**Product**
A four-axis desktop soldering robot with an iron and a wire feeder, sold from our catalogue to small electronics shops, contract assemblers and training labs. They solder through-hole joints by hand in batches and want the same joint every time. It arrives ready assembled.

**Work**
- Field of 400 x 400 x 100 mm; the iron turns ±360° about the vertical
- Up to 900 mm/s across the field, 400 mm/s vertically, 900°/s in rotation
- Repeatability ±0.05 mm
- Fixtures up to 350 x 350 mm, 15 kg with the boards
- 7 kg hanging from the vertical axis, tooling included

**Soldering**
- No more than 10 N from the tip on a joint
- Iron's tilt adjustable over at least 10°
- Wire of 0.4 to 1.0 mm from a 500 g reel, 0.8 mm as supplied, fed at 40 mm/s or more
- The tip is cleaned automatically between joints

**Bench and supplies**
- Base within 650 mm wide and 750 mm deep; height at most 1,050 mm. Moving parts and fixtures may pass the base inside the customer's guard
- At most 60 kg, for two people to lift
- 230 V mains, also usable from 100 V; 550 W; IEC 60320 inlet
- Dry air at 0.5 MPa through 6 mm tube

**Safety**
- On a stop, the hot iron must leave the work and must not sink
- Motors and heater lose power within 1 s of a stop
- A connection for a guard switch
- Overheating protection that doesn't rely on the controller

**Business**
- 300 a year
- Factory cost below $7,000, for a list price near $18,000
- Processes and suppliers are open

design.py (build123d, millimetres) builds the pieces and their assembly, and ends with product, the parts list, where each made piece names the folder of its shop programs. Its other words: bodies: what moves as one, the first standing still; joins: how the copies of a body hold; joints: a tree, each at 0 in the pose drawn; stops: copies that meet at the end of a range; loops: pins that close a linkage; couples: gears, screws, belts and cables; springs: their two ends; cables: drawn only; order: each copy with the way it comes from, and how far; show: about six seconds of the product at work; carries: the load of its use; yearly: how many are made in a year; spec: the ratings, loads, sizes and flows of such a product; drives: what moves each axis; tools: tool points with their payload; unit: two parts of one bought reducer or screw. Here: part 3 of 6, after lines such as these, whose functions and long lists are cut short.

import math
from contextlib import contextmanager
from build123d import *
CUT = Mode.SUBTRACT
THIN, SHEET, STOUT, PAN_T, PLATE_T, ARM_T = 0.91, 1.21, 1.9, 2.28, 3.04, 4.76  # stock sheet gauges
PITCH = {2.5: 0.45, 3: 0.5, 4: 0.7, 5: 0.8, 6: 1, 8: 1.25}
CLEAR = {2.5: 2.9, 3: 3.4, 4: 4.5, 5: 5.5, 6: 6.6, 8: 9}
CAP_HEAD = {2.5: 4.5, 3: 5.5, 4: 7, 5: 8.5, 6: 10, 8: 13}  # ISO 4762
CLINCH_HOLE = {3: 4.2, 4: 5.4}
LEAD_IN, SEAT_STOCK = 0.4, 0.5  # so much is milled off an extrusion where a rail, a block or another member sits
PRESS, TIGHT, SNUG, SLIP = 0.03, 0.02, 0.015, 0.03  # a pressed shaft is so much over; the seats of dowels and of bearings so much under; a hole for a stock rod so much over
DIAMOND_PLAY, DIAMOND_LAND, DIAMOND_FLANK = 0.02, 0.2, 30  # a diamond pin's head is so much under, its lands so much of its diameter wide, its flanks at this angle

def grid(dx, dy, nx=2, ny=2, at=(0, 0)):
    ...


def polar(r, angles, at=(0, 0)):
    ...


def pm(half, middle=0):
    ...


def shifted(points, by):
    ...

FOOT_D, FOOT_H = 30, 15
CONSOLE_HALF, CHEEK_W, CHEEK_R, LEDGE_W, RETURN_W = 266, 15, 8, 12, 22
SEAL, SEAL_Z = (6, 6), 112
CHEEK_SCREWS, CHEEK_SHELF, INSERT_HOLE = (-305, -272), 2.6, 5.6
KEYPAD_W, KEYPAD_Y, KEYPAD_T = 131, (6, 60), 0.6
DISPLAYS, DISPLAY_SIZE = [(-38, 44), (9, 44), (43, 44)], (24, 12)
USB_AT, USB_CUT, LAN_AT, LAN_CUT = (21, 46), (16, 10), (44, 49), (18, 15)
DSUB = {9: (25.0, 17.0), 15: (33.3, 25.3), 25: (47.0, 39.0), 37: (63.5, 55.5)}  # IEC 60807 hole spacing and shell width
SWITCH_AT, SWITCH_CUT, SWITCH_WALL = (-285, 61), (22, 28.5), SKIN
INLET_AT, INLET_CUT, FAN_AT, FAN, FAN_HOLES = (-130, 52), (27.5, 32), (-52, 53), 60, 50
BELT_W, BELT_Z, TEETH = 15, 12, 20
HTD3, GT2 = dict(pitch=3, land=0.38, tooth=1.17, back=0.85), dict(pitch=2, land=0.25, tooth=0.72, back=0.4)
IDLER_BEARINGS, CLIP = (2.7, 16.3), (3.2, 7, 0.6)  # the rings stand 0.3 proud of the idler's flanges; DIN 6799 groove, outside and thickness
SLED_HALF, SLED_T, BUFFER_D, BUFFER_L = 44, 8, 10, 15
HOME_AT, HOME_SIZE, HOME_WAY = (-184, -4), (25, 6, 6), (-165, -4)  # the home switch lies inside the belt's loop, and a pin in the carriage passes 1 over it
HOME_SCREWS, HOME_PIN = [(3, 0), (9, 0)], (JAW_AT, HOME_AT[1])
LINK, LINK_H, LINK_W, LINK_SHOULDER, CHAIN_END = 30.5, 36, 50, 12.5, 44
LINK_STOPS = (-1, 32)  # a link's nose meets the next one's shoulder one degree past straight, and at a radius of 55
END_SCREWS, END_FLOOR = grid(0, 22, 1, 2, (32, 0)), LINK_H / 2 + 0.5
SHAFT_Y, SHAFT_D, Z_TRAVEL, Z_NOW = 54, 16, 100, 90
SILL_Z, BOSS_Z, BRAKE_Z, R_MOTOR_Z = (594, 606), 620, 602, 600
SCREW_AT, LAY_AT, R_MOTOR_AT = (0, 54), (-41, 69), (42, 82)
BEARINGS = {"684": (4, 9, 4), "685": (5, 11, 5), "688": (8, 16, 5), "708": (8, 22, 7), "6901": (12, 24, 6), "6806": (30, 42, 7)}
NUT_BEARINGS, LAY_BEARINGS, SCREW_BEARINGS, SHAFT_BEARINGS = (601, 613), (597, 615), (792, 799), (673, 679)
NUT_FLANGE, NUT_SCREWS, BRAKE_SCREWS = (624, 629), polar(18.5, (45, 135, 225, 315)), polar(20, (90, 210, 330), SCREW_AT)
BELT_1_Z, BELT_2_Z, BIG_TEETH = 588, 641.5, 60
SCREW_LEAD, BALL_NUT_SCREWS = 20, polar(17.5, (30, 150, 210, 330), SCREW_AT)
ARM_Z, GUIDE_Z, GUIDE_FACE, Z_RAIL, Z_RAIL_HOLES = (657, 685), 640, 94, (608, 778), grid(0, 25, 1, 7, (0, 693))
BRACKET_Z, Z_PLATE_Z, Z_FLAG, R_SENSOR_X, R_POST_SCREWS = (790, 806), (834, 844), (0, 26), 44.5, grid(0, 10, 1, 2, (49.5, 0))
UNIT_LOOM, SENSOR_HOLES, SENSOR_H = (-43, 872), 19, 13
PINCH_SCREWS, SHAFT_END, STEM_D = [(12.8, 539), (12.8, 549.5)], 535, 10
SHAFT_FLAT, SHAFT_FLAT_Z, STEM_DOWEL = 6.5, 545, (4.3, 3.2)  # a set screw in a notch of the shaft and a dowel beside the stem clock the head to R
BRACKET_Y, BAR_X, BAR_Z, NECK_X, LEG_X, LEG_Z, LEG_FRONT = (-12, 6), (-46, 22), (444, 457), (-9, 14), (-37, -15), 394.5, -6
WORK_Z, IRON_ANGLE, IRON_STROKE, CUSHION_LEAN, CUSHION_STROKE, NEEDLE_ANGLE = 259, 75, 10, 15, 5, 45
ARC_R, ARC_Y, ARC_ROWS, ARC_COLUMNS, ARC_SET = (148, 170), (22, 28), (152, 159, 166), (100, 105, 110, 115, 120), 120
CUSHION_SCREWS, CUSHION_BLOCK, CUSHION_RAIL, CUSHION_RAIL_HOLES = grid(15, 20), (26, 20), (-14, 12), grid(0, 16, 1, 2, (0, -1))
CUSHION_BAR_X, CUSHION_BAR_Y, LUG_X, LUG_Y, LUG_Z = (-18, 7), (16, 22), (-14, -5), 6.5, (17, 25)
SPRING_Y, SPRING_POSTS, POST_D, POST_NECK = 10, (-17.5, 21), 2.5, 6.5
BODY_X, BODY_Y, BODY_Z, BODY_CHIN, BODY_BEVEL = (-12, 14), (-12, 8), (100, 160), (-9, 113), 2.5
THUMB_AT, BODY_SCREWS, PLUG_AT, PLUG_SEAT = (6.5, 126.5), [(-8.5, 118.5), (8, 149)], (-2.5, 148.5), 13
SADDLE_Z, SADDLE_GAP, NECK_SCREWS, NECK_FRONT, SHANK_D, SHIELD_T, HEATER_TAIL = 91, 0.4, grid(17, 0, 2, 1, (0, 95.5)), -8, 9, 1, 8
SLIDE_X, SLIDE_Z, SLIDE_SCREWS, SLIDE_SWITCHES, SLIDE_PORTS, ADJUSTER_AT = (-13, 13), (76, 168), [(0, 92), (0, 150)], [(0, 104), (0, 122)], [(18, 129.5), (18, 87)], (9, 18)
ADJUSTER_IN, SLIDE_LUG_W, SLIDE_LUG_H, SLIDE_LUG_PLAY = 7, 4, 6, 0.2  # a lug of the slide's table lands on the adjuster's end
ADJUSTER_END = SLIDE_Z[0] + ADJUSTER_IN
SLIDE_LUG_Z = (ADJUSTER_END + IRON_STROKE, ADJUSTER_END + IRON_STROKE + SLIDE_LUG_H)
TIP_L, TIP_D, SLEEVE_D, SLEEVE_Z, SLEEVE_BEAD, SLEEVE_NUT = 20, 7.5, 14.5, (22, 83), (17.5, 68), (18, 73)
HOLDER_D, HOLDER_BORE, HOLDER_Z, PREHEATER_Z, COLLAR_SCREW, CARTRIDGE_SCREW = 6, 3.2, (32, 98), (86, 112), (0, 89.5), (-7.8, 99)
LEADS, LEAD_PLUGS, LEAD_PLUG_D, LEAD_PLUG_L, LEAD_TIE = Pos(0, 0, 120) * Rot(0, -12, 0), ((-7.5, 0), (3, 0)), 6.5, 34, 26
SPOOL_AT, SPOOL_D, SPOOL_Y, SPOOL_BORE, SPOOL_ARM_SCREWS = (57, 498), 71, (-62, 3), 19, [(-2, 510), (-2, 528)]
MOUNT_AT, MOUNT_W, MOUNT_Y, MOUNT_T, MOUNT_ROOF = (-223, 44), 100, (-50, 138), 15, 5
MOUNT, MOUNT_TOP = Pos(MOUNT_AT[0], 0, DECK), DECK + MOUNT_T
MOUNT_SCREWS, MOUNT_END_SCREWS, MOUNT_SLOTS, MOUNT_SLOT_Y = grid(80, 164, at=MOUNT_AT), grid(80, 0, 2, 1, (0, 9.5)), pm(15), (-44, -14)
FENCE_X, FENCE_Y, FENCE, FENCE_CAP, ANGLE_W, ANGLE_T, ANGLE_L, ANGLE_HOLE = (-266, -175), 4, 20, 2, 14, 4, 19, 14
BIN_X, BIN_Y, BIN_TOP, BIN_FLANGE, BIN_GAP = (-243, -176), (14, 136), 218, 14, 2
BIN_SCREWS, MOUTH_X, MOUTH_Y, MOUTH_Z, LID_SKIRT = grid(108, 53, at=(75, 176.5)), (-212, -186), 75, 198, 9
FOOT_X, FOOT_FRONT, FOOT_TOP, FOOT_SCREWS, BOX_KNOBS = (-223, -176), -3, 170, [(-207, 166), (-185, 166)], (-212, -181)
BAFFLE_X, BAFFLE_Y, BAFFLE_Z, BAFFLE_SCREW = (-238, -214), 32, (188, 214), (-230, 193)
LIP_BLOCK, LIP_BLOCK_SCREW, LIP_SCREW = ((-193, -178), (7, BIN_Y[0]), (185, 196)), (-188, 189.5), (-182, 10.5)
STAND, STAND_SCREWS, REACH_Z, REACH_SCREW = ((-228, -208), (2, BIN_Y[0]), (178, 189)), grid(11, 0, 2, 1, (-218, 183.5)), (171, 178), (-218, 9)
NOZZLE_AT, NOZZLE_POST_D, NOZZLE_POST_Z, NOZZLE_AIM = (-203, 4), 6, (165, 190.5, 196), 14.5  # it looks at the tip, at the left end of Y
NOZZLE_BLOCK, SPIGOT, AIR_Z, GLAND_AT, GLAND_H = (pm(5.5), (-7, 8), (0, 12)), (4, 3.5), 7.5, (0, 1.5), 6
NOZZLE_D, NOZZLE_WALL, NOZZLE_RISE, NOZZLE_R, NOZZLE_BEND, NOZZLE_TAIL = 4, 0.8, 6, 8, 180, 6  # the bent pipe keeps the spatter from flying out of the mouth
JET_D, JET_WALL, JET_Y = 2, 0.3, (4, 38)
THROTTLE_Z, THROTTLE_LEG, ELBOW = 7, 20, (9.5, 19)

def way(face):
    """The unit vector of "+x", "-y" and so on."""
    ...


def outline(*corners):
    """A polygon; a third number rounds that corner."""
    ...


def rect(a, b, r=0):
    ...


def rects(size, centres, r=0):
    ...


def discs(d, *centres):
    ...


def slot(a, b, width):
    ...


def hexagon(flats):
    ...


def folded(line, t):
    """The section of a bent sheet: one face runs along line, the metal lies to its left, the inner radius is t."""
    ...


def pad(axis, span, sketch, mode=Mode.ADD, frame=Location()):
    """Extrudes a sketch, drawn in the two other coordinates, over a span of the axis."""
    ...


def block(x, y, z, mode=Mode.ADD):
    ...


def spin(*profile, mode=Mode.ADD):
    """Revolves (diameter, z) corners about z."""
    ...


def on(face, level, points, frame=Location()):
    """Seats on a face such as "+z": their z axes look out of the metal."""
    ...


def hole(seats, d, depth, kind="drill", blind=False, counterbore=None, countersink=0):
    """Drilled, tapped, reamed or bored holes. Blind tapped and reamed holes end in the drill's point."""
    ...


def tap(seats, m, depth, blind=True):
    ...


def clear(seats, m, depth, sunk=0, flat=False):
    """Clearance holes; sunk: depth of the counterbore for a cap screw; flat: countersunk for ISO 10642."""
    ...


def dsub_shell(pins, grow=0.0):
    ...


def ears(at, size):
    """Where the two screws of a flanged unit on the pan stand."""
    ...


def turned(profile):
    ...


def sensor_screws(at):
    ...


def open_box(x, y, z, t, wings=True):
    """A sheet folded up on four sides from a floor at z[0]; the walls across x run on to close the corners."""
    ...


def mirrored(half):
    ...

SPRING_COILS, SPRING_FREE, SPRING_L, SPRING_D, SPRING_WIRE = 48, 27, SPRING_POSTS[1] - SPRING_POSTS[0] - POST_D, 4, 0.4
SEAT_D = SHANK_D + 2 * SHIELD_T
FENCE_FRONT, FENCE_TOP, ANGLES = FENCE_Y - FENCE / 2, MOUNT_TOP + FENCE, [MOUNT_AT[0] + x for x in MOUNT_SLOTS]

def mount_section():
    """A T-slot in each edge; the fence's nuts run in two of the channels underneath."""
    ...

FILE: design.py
def make_cleaner_plate():
    with BuildPart() as plate:
        pad("y", MOUNT_Y, mount_section())
        for x in MOUNT_SLOTS:
            pad("z", (0, MOUNT_T), slot((x, MOUNT_SLOT_Y[0]), (x, MOUNT_SLOT_Y[1]), 4.6), CUT)
        clear(on("+z", MOUNT_T, shifted(MOUNT_SCREWS, (-MOUNT_AT[0], 0))), 4, MOUNT_T, flat=True)
        tap(on("-y", MOUNT_Y[0], MOUNT_END_SCREWS) + on("+y", MOUNT_Y[1], MOUNT_END_SCREWS), 3, 7)
    return plate.part


def make_end_plate():
    """Closes the slots and channels of the cleaner's plate."""
    with BuildPart() as plate:
        pad("y", (0, STOUT), rect(pm(MOUNT_W / 2), (0.2, MOUNT_T), 0.5))
        clear(on("-y", 0, MOUNT_END_SCREWS), 3, STOUT)
    return plate.part


def fence_section():
    with BuildSketch() as section:  # 20 x 20 profile, slot 6
        RectangleRounded(FENCE, FENCE, 1.5)
        with PolarLocations(0, 4):
            add(outline((11, 3), (8.2, 3), (8.2, 5.5), (6.6, 5.5), (3.9, 2.8), (3.9, -2.8), (6.6, -5.5), (8.2, -5.5), (8.2, -3), (11, -3)), mode=CUT)
        Circle(2.1, mode=CUT)
    return section.sketch


def make_fence():
    with BuildPart() as fence:
        pad("x", FENCE_X, fence_section())
    return fence.part


def make_fence_bracket():
    with BuildPart() as bracket:
        pad("x", pm(ANGLE_W / 2), outline((0, 0), (0, ANGLE_L), (-ANGLE_T, ANGLE_L), (-ANGLE_T, ANGLE_T), (-ANGLE_L, ANGLE_T), (-ANGLE_L, 0)))
        clear(on("+z", ANGLE_T, [(0, -ANGLE_HOLE)]) + on("-y", -ANGLE_T, [(0, FENCE / 2)]), 4, ANGLE_T)
    return bracket.part


BIN_NUTS = [*FOOT_SCREWS, *STAND_SCREWS, LIP_BLOCK_SCREW]


def make_cleaner_box():
    """Front and back fold up from the floor; the side panels are screwed to their flanges."""
    (left, right), (front, back), relief = (BIN_X[0] + SHEET, BIN_X[1] - SHEET), BIN_Y, 3 * SHEET
    with BuildPart() as box:
        pad("x", (left + relief, right - relief), folded([(front, BIN_TOP), (front, MOUNT_TOP), (back, MOUNT_TOP), (back, BIN_TOP)], SHEET))
        pad("z", (MOUNT_TOP + relief, BIN_TOP), folded([(left, front + BIN_FLANGE), (left, front), (right, front), (right, front + BIN_FLANGE)], SHEET))
        pad("z", (MOUNT_TOP + relief, BIN_TOP), folded([(right, back - BIN_FLANGE), (right, back), (left, back), (left, back - BIN_FLANGE)], SHEET))
        pad("y", pm(2, front), rect(MOUTH_X, (MOUTH_Z, BIN_TOP + 9), 2), CUT)
        hole(on("-y", front, BIN_NUTS) + on("-x", left, BIN_SCREWS) + on("+x", right, BIN_SCREWS), CLINCH_HOLE[3], SHEET)
        clear(on("-y", front, [BAFFLE_SCREW]), 3, SHEET)
    return box.part


def make_cleaner_side():
    with BuildPart() as panel:
        pad("x", (0, SHEET), rect(BIN_Y, (MOUNT_TOP + BIN_GAP, BIN_TOP), 1))
        clear(on("-x", 0, BIN_SCREWS), 3, SHEET)
    return panel.part


def make_cleaner_foot():
    """Lies on the fence, where two knurled screws clamp it."""
    with BuildPart() as foot:
        pad("x", FOOT_X, folded([(FOOT_FRONT, FENCE_TOP), (BIN_Y[0], FENCE_TOP), (BIN_Y[0], FOOT_TOP)], STOUT))
        clear(on("-z", FENCE_TOP, [(x, FENCE_Y) for x in BOX_KNOBS]), 4, STOUT)
        clear(on("+y", BIN_Y[0], FOOT_SCREWS), 3, STOUT)
    return foot.part


def make_baffle():
    """Beside the mouth, inside; it keeps the spatter from the corner."""
    wall = BIN_Y[0] + SHEET
    with BuildPart() as baffle:
        pad("z", BAFFLE_Z, folded([(BAFFLE_X[0], wall), (BAFFLE_X[1], wall), (BAFFLE_X[1], BAFFLE_Y)], SHEET))
        hole(on("-y", wall, [BAFFLE_SCREW]), CLINCH_HOLE[3], SHEET)
    return baffle.part


def make_lip_block():
    x, y, z = LIP_BLOCK
    with BuildPart() as body:
        pad("y", y, rect(x, z, 0.5))
        clear(on("-y", y[0], [LIP_BLOCK_SCREW]), 3, y[1] - y[0], sunk=3)
        tap(on("+z", z[1], [LIP_SCREW]), 3, 5)
    return body.part


def make_drip_lip():
    """Under the mouth; it catches what bounces out."""
    x, y, z = LIP_BLOCK
    with BuildPart() as lip:
        pad("z", (z[1], z[1] + THIN), rect((x[0] - 1.5, x[1]), (y[0] - 2, y[1]), 1))
        clear(on("-z", z[1], [LIP_SCREW]), 3, THIN)
    return lip.part


def make_cleaner_lid():
    """Drawn with its top on z = 0 and its skirt upward."""
    gap = THIN + 0.7
    x, y = (BIN_X[0] - gap, BIN_X[1] + gap), (-BIN_Y[1] - gap, -BIN_Y[0] + gap)
    with BuildPart() as lid:
        open_box(x, y, (0, LID_SKIRT), THIN)
        pad("z", (-1, LID_SKIRT), rect(MOUTH_X, (-MOUTH_Y, 10), 12), CUT)
    return lid.part


def make_waste_tray():  # it lifts out behind the jet
    with BuildPart() as tray:
        open_box((BIN_X[0] + 7, BIN_X[1] - 7), (NOZZLE_AT[1] + JET_Y[1], BIN_Y[1] - 4), (0, 22), THIN)
    return tray.part


def make_nozzle_stand():
    x, y, z = STAND
    with BuildPart() as stand:
        pad("y", y, rect(x, z, 0.5))
        clear(on("-y", y[0], STAND_SCREWS), 3, y[1] - y[0], sunk=3)
        tap(on("-z", z[0], [REACH_SCREW]), 3, 7)
    return stand.part


def make_nozzle_arm():
    """The post slides and turns in it; two screws lock height and aim."""
    (x, y), t, middle = NOZZLE_AT, REACH_Z[1] - REACH_Z[0], sum(REACH_Z) / 2
    with BuildPart() as arm:
        pad("z", REACH_Z, outline((STAND[0][0], BIN_Y[0]), (STAND[0][0], STAND[1][0]), (x - 10, STAND[1][0], 3), (x - 10, y - 7), (x + 7, y - 7), (x + 7, BIN_Y[0])))
        hole(on("+z", REACH_Z[1], [NOZZLE_AT]), NOZZLE_POST_D + SLIP, t, "ream")
        clear(on("-z", REACH_Z[0], [REACH_SCREW]), 3, t, sunk=3)
        tap(on("-y", y - 7, [(x, middle)]) + on("+x", x + 7, [(y, middle)]), 3, 4.5, blind=False)
    return arm.part


NOZZLE_POST = [(0, NOZZLE_POST_Z[0]), (NOZZLE_POST_D - 1, NOZZLE_POST_Z[0]), (NOZZLE_POST_D, NOZZLE_POST_Z[0] + 0.5), (NOZZLE_POST_D, NOZZLE_POST_Z[1]), (9, NOZZLE_POST_Z[1]), (9, NOZZLE_POST_Z[2]),
               *[(d, NOZZLE_POST_Z[2] + z) for d, z in ((SPIGOT[0] + PRESS, 0), (SPIGOT[0] + PRESS, SPIGOT[1] - 0.6), (SPIGOT[0] - 0.6, SPIGOT[1] - 0.3), (0, SPIGOT[1] - 0.3))]]


def make_nozzle_post():
    return turned(NOZZLE_POST)


def make_nozzle_block():
    """The throttle feeds it from the front; the jet leaves at the back and the bent pipe at the top."""
    x, y, z = NOZZLE_BLOCK
    with BuildPart() as body:
        pad("z", z, rect(x, y, 1))
        hole(on("-z", z[0], [(0, 0)]), SPIGOT[0], SPIGOT[1], "ream", blind=True)
        tap(on("+z", z[1], [GLAND_AT]), 5, 3.5)
        tap(on("-y", y[0], [(0, AIR_Z)]), 5, 4.5)
        hole(on("+y", y[1], [(0, AIR_Z)]), JET_D + 0.1, y[1] + 2)  # air passage
    return body.part


def make_jet_pipe():
    return ring(JET_D - 2 * JET_WALL, JET_D, *JET_Y)


def make_air_nozzle():
    with BuildPart() as pipe:
        with BuildLine(Plane.YZ) as path:
            rise = Line((0, 0), (0, NOZZLE_RISE))
            bend = JernArc(rise @ 1, rise % 1, NOZZLE_R, -NOZZLE_BEND)
            Line(bend @ 1, bend @ 1 + bend % 1 * NOZZLE_TAIL)
        with BuildSketch():
            Circle(NOZZLE_D / 2)
            Circle(NOZZLE_D / 2 - NOZZLE_WALL, mode=CUT)
        sweep(path=path.wire())
    return pipe.part


# Bought pieces

SCREW_KINDS = {"Cap": "ISO4762", "Button": "ISO7380", "Flat": "ISO10642", "Set": "ISO4026"}
KEY_SIZE = {2.5: 2, 3: 2.5, 4: 3, 5: 4, 6: 5, 8: 6}


def make_screw(kind, m, length):
    tip, key = [(m, 0.12 * m - length), (0.76 * m, -length), (0, -length)], KEY_SIZE[m]
    with BuildPart() as screw:
        if kind == "Cap":
            top = m
            spin((0, m), (CAP_HEAD[m] - 0.2 * m, m), (CAP_HEAD[m], 0.9 * m), (CAP_HEAD[m], 0), (m, 0), *tip)
        elif kind == "Button":
            top, key = 0.55 * m, key * 0.8
            spin((0, top), (0.95 * m, top), (1.55 * m, 0.35 * m), (1.9 * m, 0.08 * m), (1.9 * m, 0), (m, 0), *tip)
        elif kind == "Flat":
            top, key = 0, key * 0.8
            spin((0, 0), (2.24 * m, 0), (m, -0.62 * m), *tip)
        else:
            top, key = 0, m / 2
            spin((0, 0), (m, 0), *tip)
        pad("z", (top - 0.4 * m, top), hexagon(key), CUT)
    return screw.part


def make_hex_screw(m, length, flats, high):
    with BuildPart() as screw:
        spin((0, 0), (m, 0), (m, 0.12 * m - length), (0.76 * m, -length), (0, -length))
        pad("z", (0, high), hexagon(flats))
    return screw.part


def ring(bore, d, low, high):
    return turned([(bore, low), (d, low), (d, high), (bore, high)])


def make_dowel(d, length):
    return turned([(0, 0), (d - 0.5, 0), (d, 0.5), (d, length - 0.5), (d - 0.5, length), (0, length)])


def make_diamond_pin(d, length, shank):
    """The round shank is pressed in; the head bears on two lands, toward +x and -x."""
    head, land, flank = d - DIAMOND_PLAY, DIAMOND_LAND * d / 2, math.tan(math.radians(DIAMOND_FLANK))
    edge = math.sqrt(head ** 2 / 4 - land ** 2)
    ridge, corner = land + edge * flank, edge + land / flank
    with BuildPart() as pin:
        spin((0, 0), (d - 0.5, 0), (d, 0.5), (d, shank), (head, shank), (head, length - LEAD_IN), (head - 2 * LEAD_IN, length), (0, length))
        pad("z", (shank, length), discs(2 * d) - outline((corner, 0), (0, ridge), (-corner, 0), (0, -ridge)), CUT)
    return pin.part


def make_spring_post():
    """Screwed in as far as z = 0; the spring's hook lies in the neck."""
    (near, far), head = pm(0.4, POST_NECK), POST_NECK + SPRING_D / 2 + 0.1
    with BuildPart() as post:
        spin((0, -4), (3, -4), (3, 0), (POST_D, 0), (POST_D, near), (1.6, near), (1.6, far), (POST_D, far), (POST_D, head), (4, head), (4, head + 1), (0, head + 1))
        pad("z", (0, 2), hexagon(4))
    return post.part


def make_nut(m, flats, high):
    with BuildPart() as nut:
        pad("z", (0, high), hexagon(flats))
        pad("z", (0, high), discs(m), CUT)
    return nut.part


def make_clinch_nut(m, d, high):
    return turned([(m, -0.9), (CLINCH_HOLE[m], -0.9), (CLINCH_HOLE[m], 0), (d, 0), (d, high), (m, high)])


def make_cheek_insert():
    return turned([(4, -2.2), (INSERT_HOLE - 0.1, -2.2), (INSERT_HOLE + 0.05, -1.7), (INSERT_HOLE + 0.05, 0), (7.5, 0), (7.5, 1.5), (4, 1.5)])


def make_bush(hole_d, bore):
    """Rubber, a little over its hole."""
    return turned([(bore, 1.5), (hole_d + 3, 1.5), (hole_d + 3, 0), (hole_d + 0.4, 0), (hole_d + 0.4, -8), (bore, -8)])


def make_tie_mount():
    with BuildPart() as mount:
        pad("z", (0, 6), rects((10, 10), [(0, 0)], 1))
        pad("y", pm(5), rects((1.2, 3), grid(6.4, 0, 2, 1, (0, 3.5))), CUT)
        pad("z", (0, 6), discs(3), CUT)
    return mount.part


def make_grommet():
    return turned([(15, 2), (25, 2), (25, 0), (20, 0), (20, -1.5), (25, -1.5), (25, -3.5), (15, -3.5)])


def make_standoff(m, flats, length, stud):
    with BuildPart() as post:
        pad("z", (0, length), hexagon(flats))
        pad("z", (-stud, 0), discs(m))
        pad("z", (max(length - 8, 1), length), discs(m), CUT)
    return post.part


def make_thumb_screw(m, length, d, high):
    with BuildPart() as screw:
        spin((0, high), (d - 1, high), (d, high - 0.5), (d, 0), (m, 0), (m, -length), (0, -length))
        pad("z", (0, high), discs(0.8, *polar(d / 2, range(0, 360, 20))), CUT)
        if high < d / 3:  # flat heads have a slot
            block(pm(0.6), pm(d), (high - 1, high), CUT)
    return screw.part


def make_bearing(size, outer):
    d, big, w = BEARINGS[size]
    race, face = d + 0.32 * (big - d), big - 0.32 * (big - d)
    if not outer:
        return ring(d, race, 0, w)
    return turned([(big, w), (big, 0), (face, 0), (face, 0.3), (race + 0.1, 0.3), (race + 0.1, w - 0.3), (face, w - 0.3), (face, w)])


def make_foot():
    return turned([(5.5, 0), (FOOT_D, 0), (FOOT_D - 4, -FOOT_H), (12, -FOOT_H), (12, -6), (5.5, -6)])


def rail_section(w, h, play=0.0):
    a, n = w / 2 + play, w * 0.4 + play
    return outline(*mirrored([(a, -play), (a, 0.45 * h), (n, 0.56 * h), (n, 0.68 * h), (a, 0.79 * h), (a, h + play)]))


def make_rail(span, w, h, holes, m, sunk):
    with BuildPart() as rail:
        pad("x", span, rail_section(w, h))
        clear(on("+z", h, [(x, 0) for x in holes]), m, h, sunk=sunk)
    return rail.part


def make_guide_block(rail, length, width, gap, high, holes, m, deep):
    with BuildPart() as body:
        block(pm(length / 2 - 5), pm(width / 2), (gap, high))
        block(pm(length / 2), pm(width / 2 - 0.5), (gap, high - 0.6))  # end caps with wipers
        pad("x", pm(length), rail_section(*rail, 0.04), CUT)
        pad("z", (high - deep, high), discs(m, *holes), CUT)
    return body.part


def make_cushion_rail():
    with BuildPart() as rail:
        pad("x", CUSHION_RAIL, rail_section(9, 6.5))
        pad("z", (0, 5), discs(3, *[(z, x) for x, z in CUSHION_RAIL_HOLES]), CUT)
    return rail.part


def make_cushion_block():
    (length, width), high = CUSHION_BLOCK, CUSHION_BAR_Y[0] - BRACKET_Y[1]
    with BuildPart() as body:
        block(pm(length / 2), pm(width / 2), (2, high))
        pad("x", pm(length), rail_section(9, 6.5, 0.04), CUT)
        pad("z", (high - 4, high), discs(2.5, *[(z, x) for x, z in CUSHION_SCREWS]), CUT)
    return body.part


def make_motor(side, length, holes, pilot, shaft, out, rear=None):
    """rear: diameter and length of the encoder or brake on its back."""
    s = side / 2
    with BuildPart() as motor:
        pad("z", (-length, 0), outline(*mirrored([(s - 4, -s), (s, 4 - s), (s, s - 4), (s - 4, s)])) if side < 60 else rects((side, side), [(0, 0)], 3))
        pad("z", (0, 2), discs(pilot))
        pad("z", (-length + 9, -8), rects((side + 9, side + 9), [(0, 0)]) - rects((side - 1, side - 1), [(0, 0)], 6), CUT)
        if rear:
            pad("z", (-length - rear[1], -length), discs(rear[0]))
        if side < 60:
            pad("z", (-5, 0), discs(3, *grid(holes, holes)), CUT)
        else:
            pad("z", (-length, -6), rects((20, 20), grid(side, side), 5), CUT)
            pad("z", (-6, 0), discs(CLEAR[4], *grid(holes, holes)), CUT)
        spin((0, 2), (shaft + 0.06, 2), (shaft + 0.06, -7.95), (side / 2 + 0.4, -7.95), (side / 2 + 0.4, 7.95 - length), (0, 7.95 - length), mode=CUT)
    return motor.part


def make_rotor(side, length, holes, pilot, shaft, out):
    with BuildPart() as rotor:
        spin((0, out), (shaft, out), (shaft, -8), (side / 2, -8), (side / 2, 8 - length), (0, 8 - length))
        block((shaft / 2 - 0.5, shaft), pm(shaft), (4, out), CUT)
    return rotor.part


def make_pulley(form, teeth, width, bore, hub, hub_l, screws=(), turn=0, m=3):
    """Its teeth are centred on z = 0, one of them at the angle `turn`; the hub lies below; set screws go in from +x. The large ones have no flanges, so that their belts slide on."""
    r, half = teeth * form["pitch"] / (2 * math.pi) - form["land"], width / 2 + 0.5
    root, step = r - form["tooth"] - 0.1, 360 / teeth
    tooth = [p for k in range(teeth) for radius, f in ((root, 0.26), (root, 0.74), (r, 0.86), (r, 1.14)) for p in polar(radius, [turn + step * (k + f)])]
    with BuildPart() as pulley:
        pad("z", pm(half), outline(*tooth))
        for z in (half, -half - 1):
            pad("z", (z, z + 1), discs(2 * r + 4 if teeth == TEETH else 2 * root - 0.5))
        if hub_l:
            pad("z", (-half - 1 - hub_l, -half - 1), discs(hub))
        pad("z", pm(30), discs(bore), CUT)
        if screws:
            clear(on("+z", half + 1, screws), 3, 30, sunk=4)
        elif hub_l:
            pad("x", (0, hub), discs(m, (0, -half - 1 - hub_l / 2)), CUT)
    return pulley.part

def make_idler():
    with BuildPart() as idler:
        add(make_pulley(HTD3, TEETH, BELT_W, BEARINGS["685"][1] - SNUG, 0, 0))
        spin((9.5, IDLER_BEARINGS[0] + 5 - BELT_Z), (12, IDLER_BEARINGS[0] + 5 - BELT_Z), (12, IDLER_BEARINGS[1] - BELT_Z), (9.5, IDLER_BEARINGS[1] - BELT_Z))
    return idler.part


def belt_layout(form, first, second, centres):
    """Pitch radii, the runs' slant and length, the second wrap, and the teeth and their pitch."""
    r1, r2 = (n * form["pitch"] / (2 * math.pi) for n in (first, second))
    a = math.asin((r1 - r2) / centres)
    run, wrap2, wrap1 = centres * math.cos(a), r2 * (math.pi - 2 * a), r1 * (math.pi + 2 * a)
    count = round((2 * run + wrap1 + wrap2) / form["pitch"])
    return r1, r2, a, run, wrap2, count, (2 * run + wrap1 + wrap2) / count


def in_mesh(form, big, small):
    """The angles at which a 60-tooth and a 20-tooth pulley at these places stand in their belt."""
    r1, r2, a, run, wrap2, count, pitch = belt_layout(form, BIG_TEETH, TEETH, math.dist(big, small))
    first = math.atan2(small[1] - big[1], small[0] - big[0]) + math.pi / 2 - a
    return math.degrees(first), math.degrees(first - (-run % pitch) / r2)


def make_belt(form, width, first, second, centres):
    """Endless, round a pulley of `first` teeth at the origin and one of `second` teeth along x."""
    r1, r2, a, run, wrap2, count, pitch = belt_layout(form, first, second, centres)

    def spot(s, h):
        if s < run:
            return (r1 + h) * math.sin(a) + s * math.cos(a), (r1 + h) * math.cos(a) - s * math.sin(a)
        if s < run + wrap2:
            t = math.pi / 2 - a - (s - run) / r2
            return centres + (r2 + h) * math.cos(t), (r2 + h) * math.sin(t)
        if s < 2 * run + wrap2:
            s -= run + wrap2
            return centres + (r2 + h) * math.sin(a) - s * math.cos(a), -(r2 + h) * math.cos(a) - s * math.sin(a)
        t = a - math.pi / 2 - (s - 2 * run - wrap2) / r1
        return (r1 + h) * math.cos(t), (r1 + h) * math.sin(t)

    land, tip, back = -form["land"], -form["land"] - form["tooth"], form["back"]
    inside = [spot((k + f) * pitch, h) for k in range(count) for f, h in ((0.22, land), (0.36, tip), (0.64, tip), (0.78, land))]
    with BuildPart() as belt:
        with BuildLine() as rim:
            top = Line(spot(0, back), spot(run, back))
            end = ThreePointArc(top @ 1, (centres + r2 + back, 0), spot(run + wrap2, back))
            low = Line(end @ 1, spot(2 * run + wrap2, back))
            ThreePointArc(low @ 1, (-r1 - back, 0), top @ 0)
        pad("z", pm(width / 2), Face(rim.wire(), [Wire.make_polygon([(*p, 0) for p in inside])]))
    return belt.part


def make_buffer(stud):
    return turned([(0, -stud), (4, -stud), (4, 0), (BUFFER_D, 0), (BUFFER_D, BUFFER_L - 1), (BUFFER_D - 2, BUFFER_L), (0, BUFFER_L)])


def make_home_switch():
    (a, b), side = pm(HOME_SIZE[0] / 2), pm(HOME_SIZE[1] / 2)
    with BuildPart() as switch:
        block((a, b), side, (0, 3))
        block((a, 0), side, (0, HOME_SIZE[2]))
        clear(on("+z", 3, HOME_SCREWS), 2.5, 3)
    return switch.part


def make_sensor():
    with BuildPart() as sensor:
        block(pm(12.5), pm(3.4), (0, 3))
        block(pm(6.4), pm(3.4), (0, SENSOR_H))
        block(pm(2.5), pm(4), (4, SENSOR_H), CUT)
        pad("z", (0, 3), discs(3.2, *sensor_screws((0, 0))), CUT)
    return sensor.part


def make_supply(size, holes, m, along):
    """along: the axis at whose upper end the terminals sit."""
    with BuildPart() as supply:
        block(pm(size[0] / 2), pm(size[1] / 2), (0, size[2]))
        long, wide = (size[0], size[1]) if along == "x" else (size[1], size[0])
        turn = Rot(0, 0, 0 if along == "x" else 90)
        pad("z", (14, size[2]), turn * rect((long / 2 - 16, long), pm(wide / 2 - 2)), CUT)
        pad("z", (14, 17), turn * discs(5.5, *grid(0, 9.5, 1, int(wide // 12), (long / 2 - 8, 0))))
        pad("z", (size[2] - 1, size[2]), turn * rects((4, wide - 24), grid(9, 0, int(long // 18), 1, (-8, 0))), CUT)
        pad("z", (0, 5), discs(m, *holes), CUT)
    return supply.part


def make_flanged_unit(size, fins=0):
    with BuildPart() as unit:
        block(pm(size[0] / 2), pm(size[1] / 2), (0, 2))
        block(pm(size[0] / 2 - 9), pm(size[1] / 2), (0, size[2]))
        block(pm(size[0] / 2 - 14), (size[1] / 2 - 9, size[1] / 2), (size[2] - 10, size[2]), CUT)  # the plugs' step
        if fins:
            pad("z", (size[2] - 5, size[2]), rects((4, size[1] - 16), grid(7, 0, fins, 1, (0, -5))), CUT)
        clear(on("+z", 2, ears((0, 0), size)), 3, 2)
    return unit.part


def make_fan():
    with BuildPart() as fan:
        pad("z", (-15, 0), rects((FAN, FAN), [(0, 0)], 4))
        pad("z", (-15, 0), discs(FAN - 3), CUT)
        pad("z", (-14, -1), discs(26))
        for turn in range(0, 180, 45):
            pad("z", (-3, -1), Rot(0, 0, turn) * rect(pm(FAN / 2 - 1), pm(2)))
        pad("z", (-15, 0), discs(4, *grid(FAN_HOLES, FAN_HOLES)), CUT)
    return fan.part


def make_inlet():
    with BuildPart() as inlet:  # IEC 60320 C14
        pad("z", (0, 3), outline(*mirrored([(15.5, -18, 2), (25, -4, 3), (25, 4, 3), (15.5, 18, 2)])))
        pad("z", (-24, 0), rects((INLET_CUT[0] - 0.4, INLET_CUT[1] - 0.4), [(0, 0)], 2))
        pad("z", (-14, 3), outline(*mirrored([(12.2, -3), (12.2, 8), (7, 13.2)])), CUT)
        pad("z", (-14, -1), rects((2, 4), [(-7, 3), (7, 3), (0, 7)]))
        clear(on("+z", 3, grid(40, 0, 2, 1)), 3, 3)
    return inlet.part


def make_dsub(pins):
    span = DSUB[pins][0]
    with BuildPart() as socket:
        pad("z", (-3, 0), rects((span + 6, 12.5), [(0, 0)], 1))
        pad("z", (-12, 6.5), dsub_shell(pins))
        top, low = (pins + 1) // 2, pins // 2
        pad("z", (3, 6.5), discs(1.1, *grid(2.77, 0, top, 1, (0, 1.42)), *grid(2.77, 0, low, 1, (0, -1.42))), CUT)
        pad("z", (-3, 0), discs(3, *grid(span, 0, 2, 1)), CUT)
    return socket.part


def snap_in(cut, bezel, deep, panel, r=0):
    """A panel unit: bezel on z = 0, body through the cut-out, a barb on each side behind the panel."""
    w, h = cut[0] / 2 - 0.1, cut[1] / 2 - 0.1
    pad("z", (0, bezel), rects((cut[0] + 2.6, cut[1] + 2.6), [(0, 0)], 1))
    pad("z", (-deep, 0), rect(pm(w), pm(h), r))
    pad("x", pm(w / 2), outline((h + 0.5, -panel - 0.05), (h - 0.1, -panel - 5), (0.1 - h, -panel - 5), (-h - 0.5, -panel - 0.05)))


def make_usb_socket():
    with BuildPart() as socket:
        snap_in(USB_CUT, 0.8, 22, STOUT)
        block(pm(6.25), pm(2.55), (-9, 1), CUT)  # USB type A
        block(pm(5.5), (0.2, 2), (-9, -0.5))
    return socket.part


def make_lan_socket():
    with BuildPart() as socket:
        snap_in(LAN_CUT, 0.8, 26, STOUT)
        pad("z", (-14, 1), outline(*mirrored([(2.1, -6), (2.1, -4.4), (3.2, -4.4), (3.2, -2.6), (5.9, -2.6), (5.9, 4.4)])), CUT)  # RJ45
    return socket.part


def make_power_switch():
    with BuildPart() as switch:
        snap_in(SWITCH_CUT, 2, 20, SWITCH_WALL, 2)
        pad("x", pm(9), outline((-12, 2), (12, 2), (12, 6), (0, 3.6), (-12, 3)))
    return switch.part


def make_console_seal():
    with BuildPart() as seal:
        block(pm(CONSOLE_HALF - LEDGE_W - 0.2), (-SEAL[0], 0), (0, SEAL[1]))
    return seal.part


def make_keypad():
    with BuildPart() as film:
        pad("z", (0, KEYPAD_T), rect(pm(KEYPAD_W / 2), KEYPAD_Y, 3))
        pad("z", (0, KEYPAD_T), rects(DISPLAY_SIZE, DISPLAYS, 1), CUT)
    return film.part


def make_flat(size, t, r):
    with BuildPart() as tile:
        pad("z", (0, t), rects(size, [(0, 0)], r))
    return tile.part


def link_half(inner):
    """The side plates round one pin of the drag chain: inner ones with the pin, or outer ones with its eye."""
    r, w = LINK_H / 2, LINK_W / 2
    for side in (-1, 1):
        if inner:
            pad("y", sorted((side * (w - 5), side * (w - 2.7))), discs(2 * 12.2, (0, 0)))
            pad("y", sorted((side * (w - 3), side * (w - 0.4))), discs(9))
        else:
            pad("y", sorted((side * (w - 2.5), side * w)), discs(9.2, (LINK, 0)), CUT)


def link_nose():
    """The end of an outer plate: its two straight edges are the stops, with 0.1 of play."""
    reach, r, (back, bent) = LINK_SHOULDER - 0.1, LINK_H / 2, map(math.radians, LINK_STOPS)
    (x, z), = polar(reach / math.cos((bent - back) / 2), [sum(LINK_STOPS) / 2], (LINK, 0))
    return (LINK + (reach + r * math.sin(back)) / math.cos(back), -r), (x, z, reach), (LINK + (reach - r * math.sin(bent)) / math.cos(bent), r)


def make_chain_link():
    r, w = LINK_H / 2, LINK_W / 2
    with BuildPart() as link:
        for side in (-1, 1):
            pad("y", sorted((side * (w - 2.5), side * w)), outline((LINK_SHOULDER, -r), *link_nose(), (LINK_SHOULDER, r)))
            pad("y", sorted((side * (w - 5), side * (w - 2.7))), outline((-2, -r), (15.5, -r), (17.5, -8), (17.5, 8), (15.5, r), (-2, r), (-10, 6, 8), (-10, -6, 8)))
            block((LINK_SHOULDER + 0.5, 15.4), sorted((side * (w - 5), side * w)), pm(r - 0.5))
        link_half(True)
        link_half(False)
        for z in ((r - 2, r), (-r, 2 - r)):
            block((1, 15), pm(w - 4), z)
    return link.part


def make_chain_end(fixed):
    """The bracket at an end of the chain; it lies along +x from its pin, or along -x if fixed, and is screwed through its floor."""
    r, w = LINK_H / 2, LINK_W / 2
    flip = -1 if fixed else 1
    with BuildPart() as end:
        for side in (-1, 1):
            y = (w - 2.5, w) if fixed else (w - 5, w - 2.7)
            plate = [(-2, -r), (CHAIN_END, -r), (CHAIN_END, -4), (14, r), (-2, r), (-10, 6, 8), (-10, -6, 8)]
            pad("y", sorted(side * v for v in y), outline(*[(flip * p[0], -flip * p[1], *p[2:]) for p in plate]))
        block(sorted((flip * 20, flip * CHAIN_END)), pm(w - 2 - 2 * (not fixed)), sorted((flip * END_FLOOR, flip * (END_FLOOR - 3))))
        if fixed:
            pad("y", pm(w), discs(9.2), CUT)
        else:
            link_half(True)
        pad("z", sorted((flip * END_FLOOR, flip * (END_FLOOR - 3))), discs(CLEAR[4], *[(flip * x, y) for x, y in END_SCREWS]), CUT)
    return end.part


def spline_section(play):
    with BuildSketch() as section:
        Circle(SHAFT_D / 2 + play)
        add(discs(2.6 - 2 * play, *polar(SHAFT_D / 2 + 0.2, (90, 270))), mode=CUT)
    return section.sketch


def make_spline_shaft():
    foot, seat = SHAFT_END - Z_NOW, SHAFT_BEARINGS[0]
    with BuildPart() as shaft:
        pad("z", (foot, seat), spline_section(0))
        block(pm(SHAFT_D), (SHAFT_FLAT, SHAFT_D), pm(3, SHAFT_FLAT_Z - Z_NOW), CUT)
        spin((0, seat), (12, seat), (12, ARM_Z[1] + 7), (0, ARM_Z[1] + 7))
    return shaft.part


def make_spline_nut():
    seat, (low, high) = NUT_BEARINGS[0], NUT_FLANGE
    with BuildPart() as nut:
        spin((0, seat - 3.7), (30, seat - 3.7), (30, seat - 1.6), (28.6, seat - 1.6), (28.6, seat), (30, seat), (30, BOSS_Z), (33, BOSS_Z), (33, low), (45, low), (45, high), (26, high), (26, high + 17), (0, high + 17))
        pad("z", (seat - 4, high + 18), spline_section(0.03), CUT)
        pad("z", NUT_FLANGE, discs(3, *NUT_SCREWS), CUT)
    return nut.part


def make_circlip(groove, d, t, gap):
    with BuildPart() as clip:
        pad("z", (0, t), discs(d))
        pad("z", (0, t), discs(groove), CUT)
        block((0, d), pm(gap), (0, t), CUT)
    return clip.part


SCREW_FOOT, THREAD_Z, SCREW_TOP, COUPLING_SCREWS = BRAKE_Z + 2, 640, 822, (3.5, 16.5)


def make_ball_screw():
    seat = SCREW_BEARINGS[0]
    with BuildPart() as screw:
        spin((0, SCREW_FOOT), (6, SCREW_FOOT), (6, THREAD_Z), (12, THREAD_Z), (12, seat), (8, seat), (8, BRACKET_Z[1] + 6), (6, BRACKET_Z[1] + 6), (6, SCREW_TOP), (0, SCREW_TOP))
        block((2.5, 4), pm(4), (SCREW_FOOT, BRAKE_Z + 20), CUT)
        block((2.5, 4), pm(4), (SCREW_TOP - 9, SCREW_TOP), CUT)
    return screw.part


def make_ball_nut():
    low = ARM_Z[0]
    with BuildPart() as nut:
        pad("z", (low - 8, low), discs(43) & rect(pm(30), pm(14)))
        pad("z", ARM_Z, discs(26))
        pad("z", (low - 8, ARM_Z[1]), discs(12), CUT)
        clear(on("-z", low - 8, shifted(BALL_NUT_SCREWS, (0, -SCREW_AT[1]))), 4, 8, sunk=4)
    return nut.part


def make_brake():
    with BuildPart() as brake:
        spin((11, 0), (46, 0), (46, 25), (11, 25), (11, 8.05), (33, 8.05), (33, 3.95), (11, 3.95))
        pad("z", (0, 25), discs(3.2, *shifted(BRAKE_SCREWS, (0, -SCREW_AT[1]))), CUT)
    return brake.part


def make_brake_disc():
    with BuildPart() as disc:
        spin((0, 2), (10.5, 2), (10.5, 4), (32, 4), (32, 8), (10.5, 8), (10.5, 10), (0, 10))
        pad("z", (0, 10), discs(6) & rect((-4, 2.5), pm(4)), CUT)
    return disc.part


def make_coupling():
    with BuildPart() as coupling:
        spin((6, 0), (19, 0), (19, 7), (15, 7), (15, 13), (19, 13), (19, 20), (8, 20), (8, 11), (6, 11))
        pad("x", (0, 10), discs(4, *[(0, z) for z in COUPLING_SCREWS]), CUT)
    return coupling.part


def socket_head(seats, d, high):
    """The head of one of a bought unit's own screws."""
    for at in seats:
        pad("z", (0, high), discs(d), frame=at)
        pad("z", (high / 3, high), hexagon(d / 2.2), CUT, at)


def make_slide_body():
    with BuildPart() as body:
        block(SLIDE_X, (14, ARC_Y[0]), SLIDE_Z)
        room = (118 - IRON_STROKE, 140)
        block(pm(2.05), (14, 17), room, CUT)
        block(pm(6.05), (15.95, 20.05), room, CUT)
        pad("y", (ARC_Y[0] - 5, ARC_Y[0]), discs(3, *SLIDE_SCREWS), CUT)
        pad("x", (SLIDE_X[0], SLIDE_X[0] + 5), discs(5, *SLIDE_PORTS), CUT)
        socket_head(on("+x", SLIDE_X[1], [(18, 140)]), 5.5, 2.5)
        pad("z", (SLIDE_Z[0], ADJUSTER_END), discs(4, ADJUSTER_AT), CUT)
        half = SLIDE_LUG_W / 2 + SLIDE_LUG_PLAY
        block(pm(half, ADJUSTER_AT[0]), (14, ADJUSTER_AT[1] + half), (ADJUSTER_END, SLIDE_LUG_Z[1] + SLIDE_LUG_PLAY), CUT)
    return body.part


def make_stroke_adjuster():
    """Its knurled knob has two rims; screwed in as far as z = 0 it leaves the full stroke, and further in it shortens it."""
    with BuildPart() as screw:
        pad("z", (-ADJUSTER_IN, 9), discs(4))
        for z, d in (((4, 7), 14), ((9, 11.5), 13)):
            pad("z", z, discs(d) - discs(0.8, *polar(d / 2, range(0, 360, 15))))
    return screw.part


def make_slide_table():
    with BuildPart() as table:
        block(SLIDE_X, (BODY_Y[1], 13.9), (SADDLE_Z, BODY_Z[1]))
        block(pm(2), (13, 17), (118, 140))
        block(pm(6), (16, 20), (118, 140))
        block(pm(SLIDE_LUG_W / 2, ADJUSTER_AT[0]), (13, ADJUSTER_AT[1] + SLIDE_LUG_W / 2), SLIDE_LUG_Z)
        pad("y", (BODY_Y[1], 13), discs(4, THUMB_AT), CUT)
        pad("y", (BODY_Y[1], 13), discs(2.5, *BODY_SCREWS), CUT)
        socket_head(on("+x", SLIDE_X[1], [(11, 114)]), 4.5, 2.5)
    return table.part


def make_heater():
    """Two flats on its neck take the spanner that holds it while the sleeve is tightened."""
    neck = (SLEEVE_Z[1] + 0.5, SADDLE_Z - SHIELD_T)
    with BuildPart() as heater:
        spin((0, 32), (6, 32), (6, 62), (10, 62), (10, SLEEVE_Z[1] - 9), (12, SLEEVE_Z[1] - 9), (12, neck[0]), (17, neck[0]), (17, neck[1]), (SHANK_D, neck[1]),
             (SHANK_D, BODY_Z[0] - 0.5), (6, BODY_Z[0] - 0.5), (6, BODY_Z[0] + HEATER_TAIL), (0, BODY_Z[0] + HEATER_TAIL))
        pad("z", (neck[0] + 1.5, neck[1]), rects((20, 4), grid(0, 17, 1, 2)), CUT)
        socket_head(on("-y", -6.5, [(0, neck[1] - 2.5)]), 4.5, 2.5)  # it holds the tip's earth lead
    return heater.part


def make_heat_shield():
    """A collared mica sleeve between the heater's shank and the clamp."""
    return turned([(SHANK_D, SADDLE_Z - SHIELD_T), (15, SADDLE_Z - SHIELD_T), (15, SADDLE_Z), (SEAT_D, SADDLE_Z), (SEAT_D, BODY_Z[0] - 0.5), (SHANK_D, BODY_Z[0] - 0.5)])


def make_tip():
    """Only its collar touches the sleeve; behind it lie 1.25 of air."""
    collar = (SLEEVE_Z[0] + 1.5, SLEEVE_Z[0] + 4)
    return turned([(0, 0), (1, 0), (TIP_D, TIP_L), (TIP_D, collar[0]), (10.8, collar[0]), (10.8, collar[1]), (8.5, collar[1]), (8.5, 60), (6.1, 60), (6.1, 32), (0, 32)])


def make_heater_socket():
    with BuildPart() as socket:
        spin((0, -7), (8 + PRESS, -7), (8 + PRESS, 0), (12, 0), (12, 2), (10, 2), (10, 4), (11.5, 4), (11.5, 13), (0, 13))
        pad("z", (4, 13), discs(0.8, *polar(5.75, range(0, 360, 20))), CUT)
    return socket.part


def make_heater_plug():
    return turned([(0, 13), (14, 13), (15, 14), (15, 24), (13, 25), (13, 30), (8, 38), (0, 38)])


def make_needle():
    return turned([(1, 2), (1.4, 2), (1.4, 20), (4, 20), (4, 24), (6, 24), (6, HOLDER_Z[0]), (4, HOLDER_Z[0]), (4, HOLDER_Z[0] + 6), (1, HOLDER_Z[0] + 6)])


def make_preheater():
    """Its collar is clamped on the holder; the cartridge sits in the lug, the thermocouple under the strip opposite, and the thermal fuse, in series with the cartridge, in the block behind."""
    (low, high), bore = PREHEATER_Z, HOLDER_D + 0.05
    with BuildPart() as body:
        spin((bore, low), (10.5, low), (10.5, low + 6.5), (8.5, low + 6.5), (8.5, low + 8), (11, low + 8), (11, high), (3.1, high), (3.1, HOLDER_Z[1]), (bore, HOLDER_Z[1]))
        pad("z", (low + 9, high), rect((-11, -4.5), pm(3), 1.5))
        block((4.5, 7), pm(2), (low + 9, low + 18))
        block(pm(2.75), (4, 10.5), (low + 9, low + 22))
        pad("x", (0, 6), discs(2.5, COLLAR_SCREW), CUT)
        pad("y", (-3, 2), discs(2.5, CARTRIDGE_SCREW), CUT)
    return body.part


def make_tube_nut():
    with BuildPart() as nut:
        spin((3.1, 0), (7, 0), (7, 4), (5.5, 7), (3.1, 7))
        pad("z", (0, 4), discs(0.7, *polar(3.5, range(0, 360, 30))), CUT)
    return nut.part


PLUG_WAIST = (13, 17)


def make_preheater_plug():
    """Plug and socket, mated."""
    d, (a, b) = LEAD_PLUG_D, PLUG_WAIST
    return turned([(0, 0), (3.5, 0), (5, 4), (d, 4.5), (d, a), (4.5, a), (4.5, b), (d, b), (d, LEAD_PLUG_L - 5), (4, LEAD_PLUG_L), (0, LEAD_PLUG_L)])


def make_lead_boot():
    """The strain relief over the cartridge's two leads, between it and their plug."""
    with BuildPart() as boot:
        with BuildSketch(Plane((CARTRIDGE_SCREW[0], 0, PREHEATER_Z[1]))):
            Circle(2.6)
        with BuildSketch(Plane(LEADS * Pos(*LEAD_PLUGS[0]))):
            Circle(1.75)
        loft()
    return boot.part


def make_lead_tie():
    (x, y), d = LEAD_PLUGS[0], LEAD_PLUG_D
    with BuildPart() as tie:
        pad("z", pm(1.25, LEAD_TIE), slot(*LEAD_PLUGS, d + 2) - slot(*LEAD_PLUGS, d))
        block((x - d / 2 - 4, x - d / 2 - 0.5), pm(2, y), pm(2, LEAD_TIE))
    return tie.part


SPOOL_L = SPOOL_Y[1] - SPOOL_Y[0]


def make_reel():
    return turned([(SPOOL_BORE, 0), (SPOOL_D, 0), (SPOOL_D, 2.5), (30, 2.5), (30, SPOOL_L - 2.5), (SPOOL_D, SPOOL_L - 2.5), (SPOOL_D, SPOOL_L), (SPOOL_BORE, SPOOL_L)])


def make_spool_knob():
    with BuildPart() as knob:
        spin((6, 0), (38, 0), (38, 18), (36, 20), (6, 20))
        pad("z", (0, 20), discs(3, *polar(19.6, range(0, 360, 20))), CUT)
    return knob.part


def make_slot_nut():
    with BuildPart() as nut:
        pad("x", pm(5), outline(*mirrored([(2.8, 4.2), (5, 6.6), (5, 8.2), (2.9, 8.2), (2.9, 9.2)])))
        pad("z", (0, 10), discs(4), CUT)
    return nut.part


def make_throttle(elbow=False):
    """Its needle lies on the port's axis; the push-in socket swivels round it, and stands straight out or has an elbow."""
    leg, (out, top) = (0, THROTTLE_Z), ELBOW
    with BuildPart() as valve:
        spin((0, -4), (5, -4), (5, 0), (7, 0), (7, 3), (8.5, 3), (8.5, 11), (5, 11), (5, 13.5), (0, 13.5))
        pad("z", (0, 2.5), hexagon(7))
        pad("z", (11.8, 13.5), hexagon(6))  # the needle's lock nut
        if elbow:
            pad("y", (-out, 0), discs(6, leg))
            for z, d in (((3, top - 2), 8.5), ((top - 2, top - 1), 6), ((top - 1, top), 8)):
                pad("z", z, discs(d, (0, -out)))
            pad("z", (THROTTLE_Z - 1.5, top), discs(4, (0, -out)), CUT)
        else:
            for y, d in (((3 - THROTTLE_LEG, 0), 8.4), ((1.2 - THROTTLE_LEG, 0), 6), ((-THROTTLE_LEG, 1.2 - THROTTLE_LEG), 9)):
                pad("y", y, discs(d, leg))
            pad("y", (-THROTTLE_LEG, -out), discs(4, leg), CUT)
        pad("y", (-out, 0), discs(2.5, leg), CUT)
        spin((0, -4), (2.5, -4), (2.5, 9), (3, 9), (3, 14), (0, 14), mode=CUT)
    return valve.part


def make_throttle_knob(d, high):
    with BuildPart() as knob:
        spin((0, 10), (3, 10), (3, 15.5), (d, 15.5), (d, 15 + high), (d - 1, 15.5 + high), (0, 15.5 + high))
        pad("z", (15.5, 16 + high), discs(0.12 * d, *polar(d / 2, range(0, 360, 30))), CUT)
    return knob.part


def make_pipe_gland():
    with BuildPart() as gland:
        spin((2.5, -3), (5, -3), (5, 0), (6.5, 0), (6.5, GLAND_H), (NOZZLE_D, GLAND_H), (NOZZLE_D, 1), (2.5, 1))
        for z in ((0, 1.8), (2.4, GLAND_H - 0.5)):
            pad("z", z, hexagon(7) - discs(6))
    return gland.part


def make_fence_cap():
    with BuildPart() as cap:
        pad("z", (0, FENCE_CAP), rects((FENCE, FENCE), [(0, 0)], 1.5))
        pad("z", (-6, 0), discs(4.2 + PRESS))
    return cap.part


def make_air_inlet():
    return turned([(6, 9), (16, 9), (16, 0), (14, 0), (14, -18), (6, -18)])  # for 6 mm tube


# The pieces, what they are made of, and the order in which they go together

WHITE, CREAM, BRIGHT, BLACK, STEEL = "#ecebe8 paint", "#ddd6bd paint", "aluminium", "black plastic", "stainless steel"
AL, EXTRUDED, DC01, TOUGH, SS303, SS304 = "aluminium 6061-T6", "aluminium 6063-T6", "steel DC01", "alloy steel 42CrMo4", "stainless steel 303", "stainless steel 304"
MADE = {
    "Base": ("aluminium A356", WHITE), "Pan": (DC01, "zinc steel"), "Console": (DC01, WHITE), "Right cheek": ("PC-ABS V0", WHITE), "Left cheek": ("PC-ABS V0", WHITE),
    "Earth bracket": (DC01, "blackened steel"), "Control board": ("FR4", "green plastic"), "Panel board": ("FR4", "green plastic"),
    "Tensioner": (AL, BRIGHT), "Idler stud": (TOUGH, "blackened steel"), "Belt jaw": (AL, BRIGHT), "Belt back": (DC01, "zinc steel"),
    "X carriage": (EXTRUDED, BRIGHT), "Table": (AL, BRIGHT), "End block": (AL, BRIGHT), "Guard strip": (EXTRUDED, BRIGHT), "X cover": (DC01, WHITE),
    "Column": (EXTRUDED, "#e2e2de paint"), "Beam": (EXTRUDED, "#d9d9d6 paint"), "Strip": (EXTRUDED, "#d4d4d2 paint"), "Right cap": (EXTRUDED, WHITE), "Left cap": (EXTRUDED, WHITE),
    "Motor cover": (DC01, WHITE), "Y carriage": (AL, BRIGHT), "Chain tray": (EXTRUDED, BRIGHT), "Chain bracket": (DC01, "zinc steel"),
    "Back plate": (AL, BRIGHT), "Sill": (AL, BRIGHT), "Bearing spacer": (AL, BRIGHT), "Layshaft": (SS303, STEEL), "Home flag": (SS304, STEEL), "Sensor post": (AL, BRIGHT),
    "Lifting block": (AL, BRIGHT), "Screw bracket": (AL, BRIGHT), "Motor shelf": (AL, BRIGHT), "Side plate": ("aluminium 5052-H32", WHITE), "Belt guard": (DC01, WHITE),
    "Front cover": (DC01, WHITE), "Lid": (DC01, WHITE), "Hood": ("ABS", WHITE),
    "Shaft clamp": (AL, BRIGHT), "Stem": (TOUGH, "blackened steel"), "Head bracket": (AL, BRIGHT), "Cable stay": (DC01, "black paint"), "Cushion bar": (AL, BRIGHT), "Inner spacer": (AL, BRIGHT),
    "Angle plate": (AL, BRIGHT), "Slide cover": (AL, CREAM), "Iron body": (AL, BRIGHT), "Sleeve": (SS303, STEEL),
    "Needle arm": (AL, BRIGHT), "Angle block": (AL, "black paint"), "Needle link": (SS304, STEEL), "Needle clamp": (AL, BRIGHT), "Needle holder": (SS304, STEEL),
    "Feeder case": (AL, WHITE), "Feeder lid": (DC01, WHITE), "Feed block": (AL, "black paint"), "Feed window": ("acrylic", "clear"),
    "Feed roller": (SS303, STEEL), "Pinch roller": (SS303, STEEL), "Pinch arm": (AL, BRIGHT), "Pinch spring": (SS304, STEEL), "Wire guide": (SS304, STEEL), "Outlet nozzle": (SS303, STEEL),
    "Spool arm": ("aluminium 5052-H32", BRIGHT), "Spindle": (AL, BRIGHT),
    "Cleaner plate": (EXTRUDED, BRIGHT), "Fence": (EXTRUDED, BRIGHT), "Fence bracket": (AL, BRIGHT), "Cleaner box": (SS304, STEEL), "Cleaner lid": (SS304, STEEL), "Waste tray": (SS304, STEEL),
    "Nozzle block": (AL, BRIGHT), "Air nozzle": (SS304, STEEL), "Roller post": (SS303, STEEL),
    "Cushion stop": (AL, BRIGHT), "Cover hatch": (DC01, CREAM), "Heater clamp": (SS303, STEEL), "Needle shelf": (AL, BRIGHT), "Needle cradle": (AL, BRIGHT),
    "End plate": ("aluminium 5052-H32", BRIGHT), "Cleaner side": (SS304, STEEL), "Cleaner foot": (SS304, STEEL), "Baffle": (SS304, STEEL), "Lip block": (AL, BRIGHT), "Drip lip": (SS304, STEEL),
    "Nozzle stand": (AL, "black paint"), "Nozzle arm": (AL, BRIGHT), "Nozzle post": (SS303, STEEL), "Jet pipe": (SS304, STEEL), "Cushion spring": (SS304, STEEL),
}
PIECES = {name: {"folder": name.lower().replace(" ", "_"), "material": material, "finish": finish} for name, (material, finish) in MADE.items()}
PIECES["Beam"]["inside"] = "black paint"
PLACES, BODIES, JOINS, STEPS, SHAPES = {}, {}, [], [[]], {}
HERE = Location()


def thread(d, start, end, male=False, pitch=None):
    return {"male": male, "d": d, "pitch": pitch or PITCH[d], "from": list(start), "to": list(end)}


def taps(d, points, top, low):
    return [thread(d, (*p, top), (*p, low)) for p in points]


def buy(name, sold_as, shape, material=None, finish=None, grams=None, threads=None, **more):
    given = {"bought": sold_as, "material": material, "finish": finish, "grams": grams, "threads": threads, **more}
    PIECES[name], SHAPES[name] = {k: v for k, v in given.items() if v is not None}, shape


def world(frame, *point):
    return [round(v, 3) for v in (frame * Pos(*point)).position]


def toward(frame, face):
    return [round(v, 4) for v in (frame * Pos(way(face))).position - frame.position]


def place(piece, body, *places):
    """Adds copies of a piece to a body and gives their names."""
    there = PLACES.setdefault(piece, [])
    names = [f"{piece}-{len(there) + k + 1}" for k in range(len(places))]
    there += places
    BODIES.setdefault(body, []).extend(names)
    return names


def step(names, frame, face, travel=60, **more):
    STEPS[-1].append({"put": names, "from": toward(frame, face), "travel": travel, **more})
    return names


def put(piece, body, frame, face, places=(HERE,), travel=60, join=None):
    """Places copies in a frame and brings them in from that side of it."""
    names = step(place(piece, body, *[frame * p for p in places]), frame, face, travel)
    if join:
        JOINS.extend([name, *join] for name in names)
    return names[0] if len(names) == 1 else names


def seat(piece, body, frame, seats, travel=30, join=None, face="+z"):
    """Places copies on seats, each brought in along its seat's axis."""
    ways = {}
    for s in seats:
        ways.setdefault(tuple(toward(frame * s, face)), []).append(frame * s)
    names = [n for same in ways.values() for n in step(place(piece, body, *same), same[0], face, travel)]
    if join:
        JOINS.extend([name, *join] for name in names)
    return names


def screws(size, body, frame, seats):
    """Set screws, and all screws on the moving links, go in with threadlocker."""
    kind, thread_size = size.split()
    m, length = (float(v) for v in thread_size[1:].split("x"))
    name = f"{kind} screw {thread_size}"
    if name not in PIECES:
        buy(name, f"{SCREW_KINDS[kind]} {thread_size}", lambda: make_screw(kind, m, length), finish=STEEL)
    return seat(name, body, frame, seats, length + 1)

def dowels(d, length, body, frame, seats, deep, into, hard=False):
    name = f"Dowel {d}x{length}"
    sold = (f"hardened dowel pin {d} m6 x {length}, steel, ISO 8734", "bearing steel") if hard else (f"ISO2338 {d}x{length}", None)
    buy(name, sold[0], lambda: make_dowel(d, length), sold[1])
    return seat(name, body, frame, [s * Pos(0, 0, -deep) for s in seats], deep + 2, (into, "press"))


def dowel_pair(d, length, body, frame, seats, deep, into, through=0):
    """A round dowel locates and a diamond pin clocks; its lands stand square to the line between the two. through: the plate that it is driven through, head first."""
    dowels(d, length, body, frame, seats[:1], deep, into)
    name, shank, line = f"Diamond pin {d}x{length}", through or deep, (seats[1].inverse() * seats[0]).position
    buy(name, f"diamond dowel pin {d} m6 x {length}, hardened and ground steel, round shank {shank} long, head {d - DIAMOND_PLAY:g}", lambda: make_diamond_pin(d, length, shank), "bearing steel", "ground steel")
    at = seats[1] * Rot(0, 0, math.degrees(math.atan2(line.Y, line.X)) + 90)
    seat(name, body, frame, [at * (FLIP if through else Pos(0, 0, -deep))], deep + 2, (into, "press"), "-z" if through else "+z")


def bearing(size, at, outer_body, inner_body, face, outer_in=None, inner_on=None, travel=40):
    sold_as = f"angular contact bearing {size}, 8 x 22 x 7" if size == "708" else "sealed ball bearing 6806, 30 x 42 x 7" if size == "6806" else f"BEARING {size}"
    for part, outer in (("outer", True), ("inner", False)):
        buy(f"Bearing {size} {part}", sold_as, lambda outer=outer: make_bearing(size, outer), "bearing steel", "ground steel")
    outer, inner = step(place(f"Bearing {size} outer", outer_body, at) + place(f"Bearing {size} inner", inner_body, at), at, face, travel)
    JOINS.extend([ring_name, other, "press"] for ring_name, other in ((outer, outer_in), (inner, inner_on)) if other)  # shafts are k5, drawn at the ring's bore
    return outer, inner


def keepers(body, frame, level, points):
    """Washers that lap 1 mm over a bearing's ring."""
    seat("Washer M4", body, frame, on("+z", level, points), 10)
    screws("Button M4x8", body, frame, on("+z", level + WASHER_T, points))


def earth_stud(frame, seats, t, into):
    """A flush stud through sheet t, with its ring terminal and nut on bare metal."""
    seat("Earth stud", "base", frame, seats, 12, (into, "press"), "-z")
    seat("Earth tag", "base", frame, [s * Pos(0, 0, t) for s in seats], 12)
    seat("Nut M4", "base", frame, [s * Pos(0, 0, t + WASHER_T) for s in seats], 12)


def earth_screw(seats):
    seat("Earth tag", "base", HERE, seats, 12)
    screws("Button M4x8", "base", HERE, [s * Pos(0, 0, WASHER_T) for s in seats])


def motor(name, at, body, rotor_body, face, travel=60):
    return step(place(name, body, at) + place(name + " rotor", rotor_body, at), at, face, travel)


def set_screw(body, at, flat, z, length, m=3):
    return screws(f"Set M{m}x{length}", body, at, on("+x", flat + length, [(0, z)]))


@contextmanager
def group(name, frame, face, travel=80, **more):
    """What is put in here is built aside and then brought in as one."""
    STEPS.append([])
    yield
    steps = STEPS.pop()
    STEPS[-1].append({"group": name, "steps": steps})
    step(["@" + name], frame, face, travel, **more)
    if "path" in more:
        del STEPS[-1][-1]["from"], STEPS[-1][-1]["travel"]
